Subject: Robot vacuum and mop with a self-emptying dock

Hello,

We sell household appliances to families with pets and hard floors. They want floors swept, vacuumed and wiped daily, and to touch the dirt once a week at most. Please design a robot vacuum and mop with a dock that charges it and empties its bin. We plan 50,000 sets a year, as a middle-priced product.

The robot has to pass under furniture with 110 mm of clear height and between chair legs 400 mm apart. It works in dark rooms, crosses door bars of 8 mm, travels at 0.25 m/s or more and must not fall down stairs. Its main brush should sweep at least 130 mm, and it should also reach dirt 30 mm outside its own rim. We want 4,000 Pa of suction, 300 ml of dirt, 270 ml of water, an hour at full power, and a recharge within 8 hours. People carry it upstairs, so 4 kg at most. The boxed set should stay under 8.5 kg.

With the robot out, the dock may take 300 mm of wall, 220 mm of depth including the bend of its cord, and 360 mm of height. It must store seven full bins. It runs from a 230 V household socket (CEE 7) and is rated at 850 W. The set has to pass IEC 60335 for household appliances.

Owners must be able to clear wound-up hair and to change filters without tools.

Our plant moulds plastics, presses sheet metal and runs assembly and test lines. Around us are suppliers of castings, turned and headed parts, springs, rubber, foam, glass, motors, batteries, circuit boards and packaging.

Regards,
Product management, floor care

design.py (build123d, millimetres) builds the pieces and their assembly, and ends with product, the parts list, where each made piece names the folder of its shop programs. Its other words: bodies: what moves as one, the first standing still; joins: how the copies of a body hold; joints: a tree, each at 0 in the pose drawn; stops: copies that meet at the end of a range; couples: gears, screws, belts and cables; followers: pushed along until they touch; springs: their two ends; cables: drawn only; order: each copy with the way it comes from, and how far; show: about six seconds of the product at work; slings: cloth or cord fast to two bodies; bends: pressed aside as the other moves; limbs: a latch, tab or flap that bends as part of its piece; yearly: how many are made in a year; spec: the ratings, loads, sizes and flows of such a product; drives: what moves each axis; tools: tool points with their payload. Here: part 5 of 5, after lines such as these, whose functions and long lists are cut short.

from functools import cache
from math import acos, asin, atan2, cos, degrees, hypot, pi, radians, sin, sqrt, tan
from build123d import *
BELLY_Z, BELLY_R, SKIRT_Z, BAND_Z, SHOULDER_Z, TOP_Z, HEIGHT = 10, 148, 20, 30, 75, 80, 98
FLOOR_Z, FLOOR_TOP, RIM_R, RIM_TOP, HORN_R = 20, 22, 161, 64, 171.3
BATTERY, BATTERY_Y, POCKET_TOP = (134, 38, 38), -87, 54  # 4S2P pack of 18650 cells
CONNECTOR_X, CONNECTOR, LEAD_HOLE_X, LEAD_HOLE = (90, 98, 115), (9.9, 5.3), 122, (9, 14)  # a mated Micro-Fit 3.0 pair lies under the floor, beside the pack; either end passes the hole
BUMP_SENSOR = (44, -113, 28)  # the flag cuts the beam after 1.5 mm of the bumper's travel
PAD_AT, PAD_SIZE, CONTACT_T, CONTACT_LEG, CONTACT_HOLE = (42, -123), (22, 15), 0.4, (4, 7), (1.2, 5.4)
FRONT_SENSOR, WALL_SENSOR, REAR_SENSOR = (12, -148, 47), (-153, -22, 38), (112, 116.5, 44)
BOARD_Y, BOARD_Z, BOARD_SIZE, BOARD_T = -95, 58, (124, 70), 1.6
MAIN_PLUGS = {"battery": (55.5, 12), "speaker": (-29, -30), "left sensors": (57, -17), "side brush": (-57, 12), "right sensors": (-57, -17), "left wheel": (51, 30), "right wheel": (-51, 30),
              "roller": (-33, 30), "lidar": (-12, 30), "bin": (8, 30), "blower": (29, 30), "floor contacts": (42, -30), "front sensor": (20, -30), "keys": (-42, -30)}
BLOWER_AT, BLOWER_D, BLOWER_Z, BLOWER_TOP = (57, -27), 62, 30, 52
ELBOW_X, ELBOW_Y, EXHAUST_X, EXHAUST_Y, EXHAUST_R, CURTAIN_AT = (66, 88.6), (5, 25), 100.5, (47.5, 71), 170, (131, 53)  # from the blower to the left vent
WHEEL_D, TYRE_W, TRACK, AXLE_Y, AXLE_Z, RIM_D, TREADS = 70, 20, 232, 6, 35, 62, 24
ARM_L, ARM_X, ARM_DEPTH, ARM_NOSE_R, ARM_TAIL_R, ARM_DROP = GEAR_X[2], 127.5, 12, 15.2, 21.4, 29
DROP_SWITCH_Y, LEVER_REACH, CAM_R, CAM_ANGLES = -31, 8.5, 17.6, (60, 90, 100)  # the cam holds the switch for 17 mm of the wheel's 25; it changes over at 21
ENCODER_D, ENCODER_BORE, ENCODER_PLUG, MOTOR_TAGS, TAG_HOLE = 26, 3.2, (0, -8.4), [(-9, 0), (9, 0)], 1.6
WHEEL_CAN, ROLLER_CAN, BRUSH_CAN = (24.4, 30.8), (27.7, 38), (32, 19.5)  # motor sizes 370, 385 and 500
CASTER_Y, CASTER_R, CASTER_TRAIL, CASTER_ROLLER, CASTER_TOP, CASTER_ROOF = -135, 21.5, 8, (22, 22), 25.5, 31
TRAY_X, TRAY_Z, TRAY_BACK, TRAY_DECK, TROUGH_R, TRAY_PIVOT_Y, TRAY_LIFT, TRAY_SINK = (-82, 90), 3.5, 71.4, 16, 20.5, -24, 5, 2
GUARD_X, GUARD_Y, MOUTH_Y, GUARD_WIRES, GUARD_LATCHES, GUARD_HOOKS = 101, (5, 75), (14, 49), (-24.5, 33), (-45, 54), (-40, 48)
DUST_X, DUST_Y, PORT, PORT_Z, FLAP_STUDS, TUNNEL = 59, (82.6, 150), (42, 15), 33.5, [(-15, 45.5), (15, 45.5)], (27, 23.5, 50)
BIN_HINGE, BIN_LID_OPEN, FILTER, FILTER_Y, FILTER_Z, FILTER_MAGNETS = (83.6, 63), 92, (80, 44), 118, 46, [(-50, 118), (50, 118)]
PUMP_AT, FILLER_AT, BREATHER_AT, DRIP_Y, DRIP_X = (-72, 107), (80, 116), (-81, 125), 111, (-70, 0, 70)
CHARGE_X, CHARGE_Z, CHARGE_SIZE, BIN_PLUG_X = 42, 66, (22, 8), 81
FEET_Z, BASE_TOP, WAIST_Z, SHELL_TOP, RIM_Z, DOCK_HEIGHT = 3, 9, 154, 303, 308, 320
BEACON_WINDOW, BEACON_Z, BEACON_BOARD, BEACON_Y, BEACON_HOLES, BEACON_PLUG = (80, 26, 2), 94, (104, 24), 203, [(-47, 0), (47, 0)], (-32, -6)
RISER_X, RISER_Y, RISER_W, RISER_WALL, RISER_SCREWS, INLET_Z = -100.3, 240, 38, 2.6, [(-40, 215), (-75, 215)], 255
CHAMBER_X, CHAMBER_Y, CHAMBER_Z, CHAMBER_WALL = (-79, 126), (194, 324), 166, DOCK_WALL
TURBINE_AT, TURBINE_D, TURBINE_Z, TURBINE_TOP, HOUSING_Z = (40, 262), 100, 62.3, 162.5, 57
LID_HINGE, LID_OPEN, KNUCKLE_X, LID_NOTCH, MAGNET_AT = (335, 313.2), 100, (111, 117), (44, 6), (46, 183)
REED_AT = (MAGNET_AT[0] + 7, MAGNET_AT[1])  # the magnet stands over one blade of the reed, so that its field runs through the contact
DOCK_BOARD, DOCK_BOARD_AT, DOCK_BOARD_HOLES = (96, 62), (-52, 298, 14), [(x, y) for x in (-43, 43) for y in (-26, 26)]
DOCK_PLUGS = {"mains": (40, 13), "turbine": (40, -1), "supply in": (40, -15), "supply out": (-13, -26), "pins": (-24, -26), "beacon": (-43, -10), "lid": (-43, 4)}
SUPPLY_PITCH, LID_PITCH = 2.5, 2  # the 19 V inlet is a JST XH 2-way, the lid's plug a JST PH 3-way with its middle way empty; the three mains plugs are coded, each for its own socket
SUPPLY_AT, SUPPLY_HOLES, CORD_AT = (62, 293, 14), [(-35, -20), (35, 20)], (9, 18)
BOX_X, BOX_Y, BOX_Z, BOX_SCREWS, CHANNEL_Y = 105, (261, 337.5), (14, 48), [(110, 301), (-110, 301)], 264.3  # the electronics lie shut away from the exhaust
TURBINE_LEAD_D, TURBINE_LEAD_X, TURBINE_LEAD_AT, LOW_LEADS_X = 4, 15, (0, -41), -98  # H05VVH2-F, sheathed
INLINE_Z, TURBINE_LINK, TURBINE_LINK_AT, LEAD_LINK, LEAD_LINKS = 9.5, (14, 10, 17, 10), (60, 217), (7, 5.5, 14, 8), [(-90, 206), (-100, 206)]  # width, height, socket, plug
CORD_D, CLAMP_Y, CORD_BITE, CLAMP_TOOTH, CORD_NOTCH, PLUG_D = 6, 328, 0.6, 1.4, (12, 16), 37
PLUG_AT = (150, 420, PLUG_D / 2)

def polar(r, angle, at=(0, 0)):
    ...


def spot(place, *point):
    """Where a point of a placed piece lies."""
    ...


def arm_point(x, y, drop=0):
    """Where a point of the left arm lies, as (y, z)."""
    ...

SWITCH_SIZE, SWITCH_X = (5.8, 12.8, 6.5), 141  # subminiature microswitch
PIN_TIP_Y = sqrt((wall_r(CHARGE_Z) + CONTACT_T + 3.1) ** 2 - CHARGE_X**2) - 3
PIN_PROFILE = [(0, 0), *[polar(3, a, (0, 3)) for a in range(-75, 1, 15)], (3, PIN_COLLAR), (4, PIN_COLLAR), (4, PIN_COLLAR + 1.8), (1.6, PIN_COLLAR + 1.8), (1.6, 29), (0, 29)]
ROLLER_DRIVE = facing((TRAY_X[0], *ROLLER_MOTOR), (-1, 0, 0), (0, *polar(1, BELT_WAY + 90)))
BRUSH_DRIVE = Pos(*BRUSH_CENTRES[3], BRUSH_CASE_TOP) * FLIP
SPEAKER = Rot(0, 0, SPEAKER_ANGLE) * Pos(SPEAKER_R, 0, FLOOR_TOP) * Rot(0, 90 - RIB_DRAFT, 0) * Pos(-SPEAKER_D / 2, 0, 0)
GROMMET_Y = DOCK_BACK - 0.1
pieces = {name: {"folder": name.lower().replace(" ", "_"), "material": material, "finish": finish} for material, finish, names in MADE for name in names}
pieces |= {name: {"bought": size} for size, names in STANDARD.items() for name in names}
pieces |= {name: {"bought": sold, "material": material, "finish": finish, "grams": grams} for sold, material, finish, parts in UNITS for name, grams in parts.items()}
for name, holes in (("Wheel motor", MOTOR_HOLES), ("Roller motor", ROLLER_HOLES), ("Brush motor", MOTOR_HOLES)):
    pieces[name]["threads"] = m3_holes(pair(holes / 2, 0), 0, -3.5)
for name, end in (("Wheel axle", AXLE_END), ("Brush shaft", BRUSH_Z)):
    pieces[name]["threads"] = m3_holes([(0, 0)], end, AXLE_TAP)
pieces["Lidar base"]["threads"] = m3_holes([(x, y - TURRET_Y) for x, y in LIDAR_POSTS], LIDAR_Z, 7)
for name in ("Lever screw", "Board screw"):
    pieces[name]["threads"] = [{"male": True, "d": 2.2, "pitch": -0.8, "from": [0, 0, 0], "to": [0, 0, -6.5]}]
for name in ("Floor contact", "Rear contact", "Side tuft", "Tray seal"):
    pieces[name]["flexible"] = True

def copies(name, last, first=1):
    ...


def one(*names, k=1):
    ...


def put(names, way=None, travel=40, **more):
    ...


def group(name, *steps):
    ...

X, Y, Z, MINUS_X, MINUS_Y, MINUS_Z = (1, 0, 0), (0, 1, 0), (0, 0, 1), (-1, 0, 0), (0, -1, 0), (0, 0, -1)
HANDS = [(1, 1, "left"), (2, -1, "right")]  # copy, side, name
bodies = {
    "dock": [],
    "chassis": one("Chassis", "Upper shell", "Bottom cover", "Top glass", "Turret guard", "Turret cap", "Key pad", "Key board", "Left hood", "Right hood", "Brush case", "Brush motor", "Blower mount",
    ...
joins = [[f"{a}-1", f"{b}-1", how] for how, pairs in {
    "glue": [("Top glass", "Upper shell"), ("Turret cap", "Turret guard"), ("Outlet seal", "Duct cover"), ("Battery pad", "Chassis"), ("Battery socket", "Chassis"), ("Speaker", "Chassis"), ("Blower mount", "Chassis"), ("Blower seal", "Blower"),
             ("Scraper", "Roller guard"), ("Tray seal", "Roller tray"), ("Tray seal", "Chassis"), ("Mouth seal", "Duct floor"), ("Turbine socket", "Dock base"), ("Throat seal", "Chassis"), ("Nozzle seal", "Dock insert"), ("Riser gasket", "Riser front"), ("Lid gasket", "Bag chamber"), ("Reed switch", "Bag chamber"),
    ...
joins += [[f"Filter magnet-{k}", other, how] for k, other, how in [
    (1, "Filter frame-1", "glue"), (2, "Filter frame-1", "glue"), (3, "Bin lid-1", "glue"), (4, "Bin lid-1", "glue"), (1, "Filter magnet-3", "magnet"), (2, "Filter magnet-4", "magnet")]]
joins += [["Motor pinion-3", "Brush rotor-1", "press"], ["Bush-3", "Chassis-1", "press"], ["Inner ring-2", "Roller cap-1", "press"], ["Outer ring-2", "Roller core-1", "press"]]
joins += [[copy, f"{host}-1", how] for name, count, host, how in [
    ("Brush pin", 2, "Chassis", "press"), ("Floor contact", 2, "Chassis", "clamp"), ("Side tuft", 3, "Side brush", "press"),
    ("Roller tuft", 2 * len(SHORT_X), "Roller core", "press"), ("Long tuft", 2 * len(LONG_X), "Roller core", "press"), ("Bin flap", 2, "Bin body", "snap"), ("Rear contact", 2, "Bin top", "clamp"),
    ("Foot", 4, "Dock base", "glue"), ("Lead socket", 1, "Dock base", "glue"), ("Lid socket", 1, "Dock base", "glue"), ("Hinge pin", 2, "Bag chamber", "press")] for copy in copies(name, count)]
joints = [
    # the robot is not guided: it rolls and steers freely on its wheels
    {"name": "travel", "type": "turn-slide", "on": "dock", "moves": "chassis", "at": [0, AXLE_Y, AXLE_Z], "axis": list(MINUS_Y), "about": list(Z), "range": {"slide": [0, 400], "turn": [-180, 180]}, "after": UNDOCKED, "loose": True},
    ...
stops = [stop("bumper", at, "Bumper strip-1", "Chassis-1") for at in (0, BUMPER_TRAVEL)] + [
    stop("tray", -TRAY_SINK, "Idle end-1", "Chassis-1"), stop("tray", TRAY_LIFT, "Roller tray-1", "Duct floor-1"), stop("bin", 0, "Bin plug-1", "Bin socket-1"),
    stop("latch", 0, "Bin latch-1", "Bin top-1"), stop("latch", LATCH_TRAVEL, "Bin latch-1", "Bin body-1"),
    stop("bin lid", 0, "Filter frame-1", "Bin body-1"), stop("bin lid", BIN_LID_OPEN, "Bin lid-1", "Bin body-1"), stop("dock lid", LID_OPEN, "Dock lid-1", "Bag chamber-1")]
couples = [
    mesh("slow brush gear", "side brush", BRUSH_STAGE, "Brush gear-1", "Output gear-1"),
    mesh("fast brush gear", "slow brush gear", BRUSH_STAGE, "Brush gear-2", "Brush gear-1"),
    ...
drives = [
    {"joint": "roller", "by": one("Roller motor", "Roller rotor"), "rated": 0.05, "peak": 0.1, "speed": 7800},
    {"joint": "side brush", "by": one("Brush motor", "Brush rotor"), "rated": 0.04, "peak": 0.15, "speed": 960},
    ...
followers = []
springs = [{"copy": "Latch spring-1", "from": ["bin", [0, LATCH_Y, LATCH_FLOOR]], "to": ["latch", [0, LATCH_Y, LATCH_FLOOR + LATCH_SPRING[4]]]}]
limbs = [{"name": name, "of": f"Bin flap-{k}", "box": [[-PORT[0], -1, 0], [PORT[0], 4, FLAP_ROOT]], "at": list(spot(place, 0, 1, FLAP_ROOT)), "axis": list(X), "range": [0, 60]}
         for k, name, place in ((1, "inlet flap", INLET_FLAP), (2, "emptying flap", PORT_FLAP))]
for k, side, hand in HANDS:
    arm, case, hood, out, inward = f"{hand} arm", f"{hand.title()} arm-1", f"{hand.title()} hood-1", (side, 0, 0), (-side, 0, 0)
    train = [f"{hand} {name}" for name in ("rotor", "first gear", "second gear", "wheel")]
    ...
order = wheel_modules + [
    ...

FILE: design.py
    # the base is wired, clamped and covered in the open; the tower comes down on it, and its leads are plugged through the front opening
    group("base", put("Dock base-1"), put(copies("Foot", 4), MINUS_Z, 10), put(one("Dock board", "Power supply"), Z, 20), put(copies("Dock board screw", 6), Z, 30),
          put(one("Cord grommet", "Turbine socket", "Lead socket", "Lid socket"), Z, 20), put("Cord clamp-1", Z, 10), put(copies("Clamp screw", 2), Z, 15),
          put("Electronics cover-1", Z, 30), put(copies("Electronics screw", 2), Z, 45), put("@riser", Z, 45), put(copies("Riser screw", 2), Z, 50)),
    group("tower", put("Dock lower shell-1"), put("Dock upper shell-1", Z, 20), put("@chamber", Z, 250), put(copies("Chamber screw", 4), MINUS_Z, 160)),
    group("insert", put("Dock insert-1"), put("Beacon window-1", MINUS_Y), put("Beacon board-1", Y, 25), put(copies("Charging pin", 2), Y, 60), put(copies("Pin spring", 2), Y, 50), put("Pin holder-1", Y),
          put(copies("Beacon screw", 2) + copies("Holder screw", 2), Y), put("Nozzle seal-1", MINUS_Y, 15)),
    group("dock lid", put("Dock lid-1"), put("Lid magnet-1", MINUS_Z, 10)),
    put("@base"), put("Mains plug-1", Z, 20), put("@tower", Z, 280), put("Turbine plug-1", MINUS_Y, 60), put(one("Lead plug", "Lid plug"), path=[[0, -7, 0], [0, 0, 45], [0, -50, 0]]),
    put("@insert", MINUS_Y, 70), put(copies("Base screw", 6), MINUS_Z, 155), put("Dock panel-1", MINUS_Y, 30), put("Motor filter-1", Z, 155), put(one("Dust bag", "Bag collar"), Z, 150),
    put("@dock lid", Z, 20), put("Hinge pin-1", X, 30), put("Hinge pin-2", MINUS_X, 30), put("@robot", MINUS_Y, 30),
]


def lead(d, finish, body, leaves, arrives, *points):
    """A cable through points on a body, with the ways in which it leaves and arrives; a name among the points changes the body."""
    stations = []
    for point in points:
        body, stations = (point, stations) if isinstance(point, str) else (body, stations + [(body, Vector(point))])
    chords = [(b - a).normalized() for (_, a), (_, b) in zip(stations, stations[1:])]
    ways = [Vector(leaves)] + [a + b for a, b in zip(chords, chords[1:])] + [Vector(arrives)]
    return {"d": d, "finish": f"{finish} plastic", "through": [[on, [round(v, 2) for v in at], [round(v, 3) for v in way.normalized()]] for (on, at), way in zip(stations, ways)]}


def harness(cores, spread, body, leaves, arrives, *points):
    """Leads that run side by side, each to its own pin: cores are (diameter, colour, pin)."""
    shifted = lambda k: [p if isinstance(p, str) else Vector(p) + Vector(spread) * (k - (len(cores) - 1) / 2) for p in points]
    return [lead(d, colour, body, leaves, arrives, *shifted(k), pin) for k, (d, colour, pin) in enumerate(cores)]


def socket(name, x=0, y=0):
    """The mouth of a socket on the main board."""
    return MAIN_PLUGS[name][0] + x, BOARD_Y + MAIN_PLUGS[name][1] + y, BOARD_Z + BOARD_T + 6


def terminal(name, x=0, y=0):
    """The mouth of a socket on the dock's board."""
    return DOCK_BOARD_AT[0] + DOCK_PLUGS[name][0] + x, DOCK_BOARD_AT[1] + DOCK_PLUGS[name][1] + y, DOCK_BOARD_AT[2] + BOARD_T + (9 if DOCK_PLUGS[name][0] > 0 else 6)


def link_end(k, pin, plug=False):
    """Where a lead leaves the socket or the plug of a connector on the dock's base."""
    x, y = LEAD_LINKS[k - 1]
    return x + 1.25 * k * pin, y + (-LEAD_LINK[3] if plug else LEAD_LINK[2]), INLINE_Z + LEAD_LINK[1] / 2


RIBBON, WIRE, POWER_WIRE, PACK_WIRE, MAINS_WIRE = 0.8, 0.9, 1.3, 1.8, 2.1
POLES = [(1, "red"), (-1, "black")]
# 230 V, 3.7 A for 15 s: cord -> dock board (fuse, varistor) -> relay -> sheathed lead and its connector -> turbine; and -> power supply. Single cores stay under the cover.
# 19 V, 1.2 A: power supply -> its own channel -> dock board (resettable fuse, shunt) -> charging pins -> rear contacts -> bin plugs -> main board; the floor contacts lie in parallel.
#   There a CN3795 charges the pack by itself, at 1 A to 16.8 V, and a diode feeds the 5 V converter, so that a flat robot wakes on its dock.
# 5 V, 0.1 A in the dock: step-down converter -> controller, beacon board, and the lid's reed switch, which lies in the base line of the relay's driver.
# 14.4 V, 7.7 A at most, fused at 10 A: battery -> its connector -> main board -> power switch (set by the start key, held by the controller; 0.06 mA when off)
#   -> two DRV8871 bridges (wheel motors, limited to 1 A each), wheel encoders, low-side switches with shunts (roller 2 A, side brush 0.5 A) and the blower (2.4 A, own driver).
# 5 V, 2 A: step-down converter -> computer module (maps, Wi-Fi, voice), lidar, pump (low-side switch, through the right bin plug) and speaker amplifier.
# 3.3 V, 0.3 A: regulator -> controller, gyro, cliff, front and wall sensors, docking eyes, light barriers, drop switches and keys.
# There is no brake or stop button: on the start key, a drop switch or a jam the controller stops the motors.
# Each side's sensors hang on one branched loom, made beforehand, with a plug at every end.
# To dock, the robot finds the middle beam with its front sensor, turns round, and backs in between the side beams; gyro and encoders steer the last 40 mm.
cables = [
    *harness([(1.1, "red", socket("blower", -3.75)), (1.1, "black", socket("blower", -1.25)), (RIBBON, "grey", socket("blower", 2.5))], (1.3, -0.3, 0),
             "chassis", (-0.3, -1, 1), MINUS_Z, (*polar(BLOWER_D / 2, 245, BLOWER_AT), 38), (42, -59, 47), (41.5, -58.4, 60), (35, -61.5, 72)),
    *harness([(WIRE, "red", socket("lidar", -3)), (WIRE, "black", socket("lidar", -1)), (RIBBON, "grey", socket("lidar", 2))], (1.6, 0, 0),
             "chassis", MINUS_Y, MINUS_Z, (-12, -46.8, 62), (-12, -53, 66.5), (-12.5, -60, 72.5)),
    lead(RIBBON, "grey", "chassis", Y, MINUS_Z, (8, -151.5, 56), (13, -141, 65), (17, -133, 71), socket("front sensor")),
    lead(RIBBON, "grey", "chassis", MINUS_X, MINUS_Z, (-29, -112, 72.5), (-45, -108, 74.5), (-70, -96, 74.8), (-88, -98, 74.8), (-82, -111, 74.8), (-58, -122, 74.6), (-46, -124.5, 73), socket("keys")),  # slack to lift the shell
    lead(RIBBON, "grey", "chassis", Z, MINUS_Z, (-153, -35, 61), (-151, -45, 67), (-149, -64, 68), (-136, -78, 68), (-100, -118, 70), (-65, -120, 71), socket("right sensors", y=-8)),
    lead(RIBBON, "grey", "chassis", MINUS_Y, MINUS_Z, (BIN_PLUG_X, 73.5, CHARGE_Z), (81, 70.6, 69.5), (81, 66.5, 73.6), (82, 58, 73.9), (84, -25, 73.8), (70, -52, 73.5), (30, -54, 73.5), (16, -59, 72), socket("bin", 3)),
    lead(RIBBON, "grey", "chassis", MINUS_Y, MINUS_Z, (-BIN_PLUG_X, 73.5, CHARGE_Z), (-68, 20, 68), (-44, -42, 72), (-15, -55, 74), (0, -59, 73), socket("bin", -3)),
    lead(CORD_D, "black", "dock", Y, (*polar(1, 40), 0), (CORD_AT[0], CLAMP_Y - 12, CORD_AT[1]), (CORD_AT[0], GROMMET_Y + 8, CORD_AT[1]), (CORD_AT[0], GROMMET_Y + 26, CORD_AT[1]), (19, 398, 14), (55, 414, 7), (108, 400, 7), PLUG_AT),
    lead(TURBINE_LEAD_D, "black", "dock", Z, MINUS_Y, terminal("turbine"), (-2, 292, 38.5), (11, 284, 32), (TURBINE_LEAD_X, 272, 18.4), (TURBINE_LEAD_X, 264, 16.1), (TURBINE_LEAD_X, 258, 16.1), (28, 246, 15), (47, 247, 14.5),
         (TURBINE_LINK_AT[0], TURBINE_LINK_AT[1] + TURBINE_LINK[2], INLINE_Z + TURBINE_LINK[1] / 2)),
    lead(TURBINE_LEAD_D, "black", "dock", MINUS_Y, Z, (TURBINE_LINK_AT[0], TURBINE_LINK_AT[1] - TURBINE_LINK[3], INLINE_Z + TURBINE_LINK[1] / 2), (55, 195, 26), (43, 209, 39),
         *[(TURBINE_AT[0], TURBINE_AT[1] + TURBINE_LEAD_AT[1], z) for z in (HOUSING_Z - 2, HOUSING_Z + 14, TURBINE_Z + 64)]),
    lead(RIBBON, "grey", "dock", Z, MINUS_Y, terminal("beacon"), (-94, 280, 30), (-96, 267.5, 20), (-96, 262, 16), (-95, 240, 14.5), (-95, 219, 18), (-96, 210, 40), (-100, 204, 100), (-78, 210, 130), (-48, 222, 110), (-33, 218, 91),
         (BEACON_PLUG[0], BEACON_Y + BOARD_T + 6, BEACON_Z + BEACON_PLUG[1])),  # with a loop, so that it is plugged before the insert goes in
    *harness([(WIRE, "white", link_end(2, pin, True)) for pin in (-1, 1)], (0.9, 1.1, 0), "dock", MINUS_Z, Y,
             (*REED_AT, RIM_Z - 6.8), (52, 186, 260), (45, 188, 180), (30, 197, 161.5), (4, 210, 160), (-6, 216, 148), (-24, 219, 128), (-70, 214, 112), (-97, 198, 50), (-100, 193, 18)),
    *[lead(WIRE, "white", "dock", Z, MINUS_Y, terminal("lid", y=pin * LID_PITCH), (-98 + pin, 294, 33), (-99.5 + pin, 276, 28), (-99.4 + pin / 2, 266.5, 19), (-99.4 + pin / 2, 262, 16), (-100 + pin, 245, 13), link_end(2, pin)) for pin in (-1, 1)],
]

for k, side, hand in HANDS:
    at = lambda *points: [p if isinstance(p, str) else (side * p[0], *p[1:]) for p in points]
    sensors, inward = f"{hand} sensors", (-side, 0, 0)
    cables += [
        *harness([(WIRE, "white", socket(f"{hand} wheel", -4)), (WIRE, "yellow", socket(f"{hand} wheel", -2)), (RIBBON, "grey", socket(f"{hand} wheel", 2))], (0, 1.2, 0),
                 f"{hand} arm", inward, MINUS_Z, *at((ARM_X - WHEEL_CAN[1] - 5.2, *arm_point(ENCODER_PLUG[1], 0)), "chassis", (85.6, -57.6, 51), (82.6, -57.6, 65), (61, -61, 72.8))),
        lead(RIBBON, "grey", "chassis", (-side * 0.36, -0.93, 0), MINUS_Z, *at((139.8, -65.5, 17.6), (130, -72, 17), (112, -69, 15.5), (100, -65, 14.5), (94, -64, 21), (94, -65, 42), (88, -78, 62), (76, -94, 70), (65, -104, 71)), socket(sensors, y=8)),
        lead(RIBBON, "grey", "chassis", (-side * 0.96, -0.27, 0), MINUS_Z, *at((30.5, -151.3, 17.6), (26.5, -152, 21.5), (27, -151.5, 32), (38, -147, 50), (49, -138, 64), (55, -126, 71)), socket(sensors, y=-6)),
        lead(RIBBON, "grey", "chassis", Z, MINUS_Z, *at((BUMP_SENSOR[0], -120, 38.4), (53, -119, 47), (66, -117, 53), (69, -116, 65), (63, -116, 71.5)), socket(sensors, y=-3)),
        *harness([(WIRE, "white", socket(sensors, y=pin)) for pin in (-6, 4)], (side * 0.7, 0.7, 0), "chassis", Y, MINUS_Z,
                 *at((SWITCH_X, DROP_SWITCH_Y + 6.8, 67.8), (139.5, -18.5, 68.6), (134.5, -17.5, 71), (131.5, -23, 74.6), (122, -40, 74.8), (104, -60, 74.8), (90, -84, 73), (66, -108, 72.5))),
        lead(RIBBON, "grey", "chassis", Z, MINUS_Z, *at((REAR_SENSOR[0], REAR_SENSOR[1] + 6, 54), (109, 114, 64), (101, 92, 71.5), (99, 73, 73.8), (99, 45, 73.8), (99, 4, 73.8), (98, -30, 70), (96, -70, 68), (84, -100, 70), (65, -111, 70.5)), socket(sensors)),
        lead(WIRE, POLES[k - 1][1], "bin", (side, -0.3, 0), MINUS_Y, *at((50.4, 160.3, CHARGE_Z), (60, 156.6, 64.5), (71, 153.4, 63), (84, 145, 63), (91.5, 130, 63), (91.8, 104, 63), (90.4, 93, 63), (84, 84, 64))),
        lead(WIRE, POLES[k - 1][1], "dock", Y, Y, (side * CHARGE_X, PIN_TIP_Y + PIN_PROFILE[-1][1], CHARGE_Z), *([(36, 203, 64.5), (-10, 204, 63)] if side > 0 else []), (-46, 212, 66 - side), (-62, 212 + side, 110),
             (-78 + side, 204, 90), (-88 + side, 195, 38), (-90 + side, 193, 18), link_end(1, side, True)),
        lead(WIRE, POLES[k - 1][1], "dock", Z, MINUS_Y, terminal("pins", side), (-83, 270, 29 + side), (-94, 267.5, 24 + side), (-97.6, 266, 18.6 + side / 2), (-97.6, 262, 16 + side / 2), (-92 + side, 242, 13), link_end(1, side)),
    ]
for pole, colour in POLES:
    tag = lambda place, can: spot(place, pole * MOTOR_TAGS[1][0], 0, -can[1] - 3)
    cables += [
        lead(WIRE, colour, "tray", X, MINUS_Z, tag(ROLLER_DRIVE, ROLLER_CAN), "chassis", (-34 + pole, -17, 42 + 4 * pole), (-38 + pole, -42, 56), (-36 + pole, -57, 70), socket("roller", pole)),
        lead(WIRE, colour, "chassis", Z, MINUS_Z, tag(BRUSH_DRIVE, BRUSH_CAN), (-82 + 7 * pole, -92 + pole, 68 - pole), (-64, -84 + pole, 71), socket("side brush", y=pole)),
        lead(WIRE, colour, "chassis", (0.5, -0.1, 1), MINUS_Z, spot(SPEAKER, -12, pole, 0), (-145, 51 - pole / 2, 62), (-125, 53 - pole / 2, 69), (-102, 51 - pole / 2, 71), (-95 + pole / 2, 25, 71), (-93 + pole / 2, -30, 72),
             (-90 + pole / 2, -72, 72), (-74, -104 + pole / 2, 72.6), (-52, -117 + pole / 2, 73), (-35, -123 + pole / 2, 72.5), socket("speaker", pole)),
        lead(WIRE, colour, "chassis", Z, MINUS_Z, (pole * 31.4, PAD_AT[1], 17.2), (pole * 32, -124, 42), (pole * 41, -133, 52), (pole * 43, -137, 65),
             *([] if pole > 0 else [(-36, -132, 72.5), (-20, -131, 73), (20, -131, 73)]), (39 + 4 * pole, -130 - pole, 73), socket("floor contacts", pole)),
        lead(WIRE, colour, "bin", Z, MINUS_Y, (PUMP_AT[0] + 2 * pole, PUMP_AT[1], 60), (-73 + 2 * pole, 101, 66), (-79 + 2 * pole, 84, 66)),
        lead(POWER_WIRE, colour, "dock", Z, MINUS_Z, (SUPPLY_AT[0] + 35, SUPPLY_AT[1] - 8 + 2 * pole, 34), (95 - pole, 276, 41), (92 - pole, 266, 30), (89 - pole, CHANNEL_Y, 16),
             *[(x, CHANNEL_Y, 10.3 + 0.7 * pole) for x in (78, 60, -28, -46)], (-58 + pole, CHANNEL_Y, 16), (-61 + pole, 265, 26), (-64 + pole, 268.5, 30), terminal("supply out", pole * SUPPLY_PITCH / 2)),
    ]
for pin, colour, d in ((1, "red", PACK_WIRE), (0, "white", WIRE), (-1, "black", PACK_WIRE)):  # the middle lead is the pack's thermistor
    y, z = BATTERY_Y - 3 * pin, FLOOR_Z - CONNECTOR[1] / 2
    cables += [lead(d, colour, "chassis", X, X, (BATTERY[0] / 2, y + 10, z), (CONNECTOR_X[0], y, z)),
               lead(d, colour, "chassis", X, MINUS_X, (CONNECTOR_X[2], y, z), (LEAD_HOLE_X, y, FLOOR_TOP), (LEAD_HOLE_X, y, 32), (108, y + 1, 48), (78, y + 4, 60),
                    (BOARD_SIZE[0] / 2, BOARD_Y + MAIN_PLUGS["battery"][1] - 3 * pin, BOARD_Z + BOARD_T + 2.4))]
for pole, colour in ((1, "brown"), (-1, "blue")):
    cables += [
        lead(MAINS_WIRE, colour, "dock", MINUS_Y, MINUS_Z, (CORD_AT[0] + 1.2 * pole, CLAMP_Y - 12, CORD_AT[1]), (10 + 1.2 * pole, 307, 27), (6 + pole, 310 + 2 * pole, 37), (-5, 311 + 3.5 * pole, 37), terminal("mains", y=3.5 * pole)),
        lead(MAINS_WIRE, colour, "dock", Z, MINUS_Z, terminal("supply in", y=3.5 * pole), (-3, 283 + 3 * pole, 41), (18, 297 + 3 * pole, 43.5), (SUPPLY_AT[0] - 34, SUPPLY_AT[1] + 8 + 3.5 * pole, 34)),
    ]


def running(distance, turn, seconds, since):
    """The robot rolls and steers on its two wheels, with brushes, fan and lidar at work."""
    roll, steer = degrees(distance / (WHEEL_D / 2)), turn * TRACK / WHEEL_D
    return {"move": {"travel.slide": distance, "travel.turn": turn, "left wheel": roll - steer, "right wheel": roll + steer, "caster roller": roll * WHEEL_D / CASTER_ROLLER[0],
                     "side brush": 600 * since, "roller": 1200 * since, "lidar": 900 * since, "impeller": 1800 * since}, "seconds": seconds, "steady": True}


product = {
    "name": "Robot vacuum and mop with self-emptying dock",
    "yearly": 50000,
    "pieces": pieces, "bodies": bodies, "joins": joins, "joints": joints, "stops": stops, "couples": couples, "followers": followers, "springs": springs, "limbs": limbs, "drives": drives,
    "bends": [[tuft, part] for tuft in copies("Side tuft", 3) for part in ("Tyre-2", "Wheel-2")],
    "slings": [["Tray seal-1", "tray", "chassis"]],
    "tools": [{"on": "Bin body-1", "at": [0, FILTER_Y, PORT_Z], "payload_kg": 0.35}],
    "cables": cables,
    "order": order,
    "show": [running(260, 0, 1.2, 1.2), running(260, -70, 0.8, 2), running(260, 0, 0.8, 2.8), running(0, 0, 1.2, 3.6), {"move": {"turbine": 2160, "emptying flap": 60}, "seconds": 0.7},
             {"move": {"dock lid": LID_OPEN, "emptying flap": 0}, "seconds": 0.9}, {"move": {"dock lid": 0}, "seconds": 0.7}],
    "spec": {"grams": 7500, "volts": 230, "watts": 850, "flows": [
        {"of": "air", "in": [0, sum(MOUTH_Y) / 2, TRAY_Z - 1], "out": [*polar(EXHAUST_R - 6, 30), 41], "open": {"inlet flap": 60}, "bore": 8},
        {"of": "air", "in": [0, DUST_Y[1] - 10, PORT_Z], "out": [CHAMBER_X[0] + 25, RISER_Y, INLET_Z], "open": {"emptying flap": 60}, "bore": 10},
        {"of": "water", "in": [*FILLER_AT, PORT_Z], "out": [0, DRIP_Y, BELLY_Z + 1], "bore": 0.8}]},
}
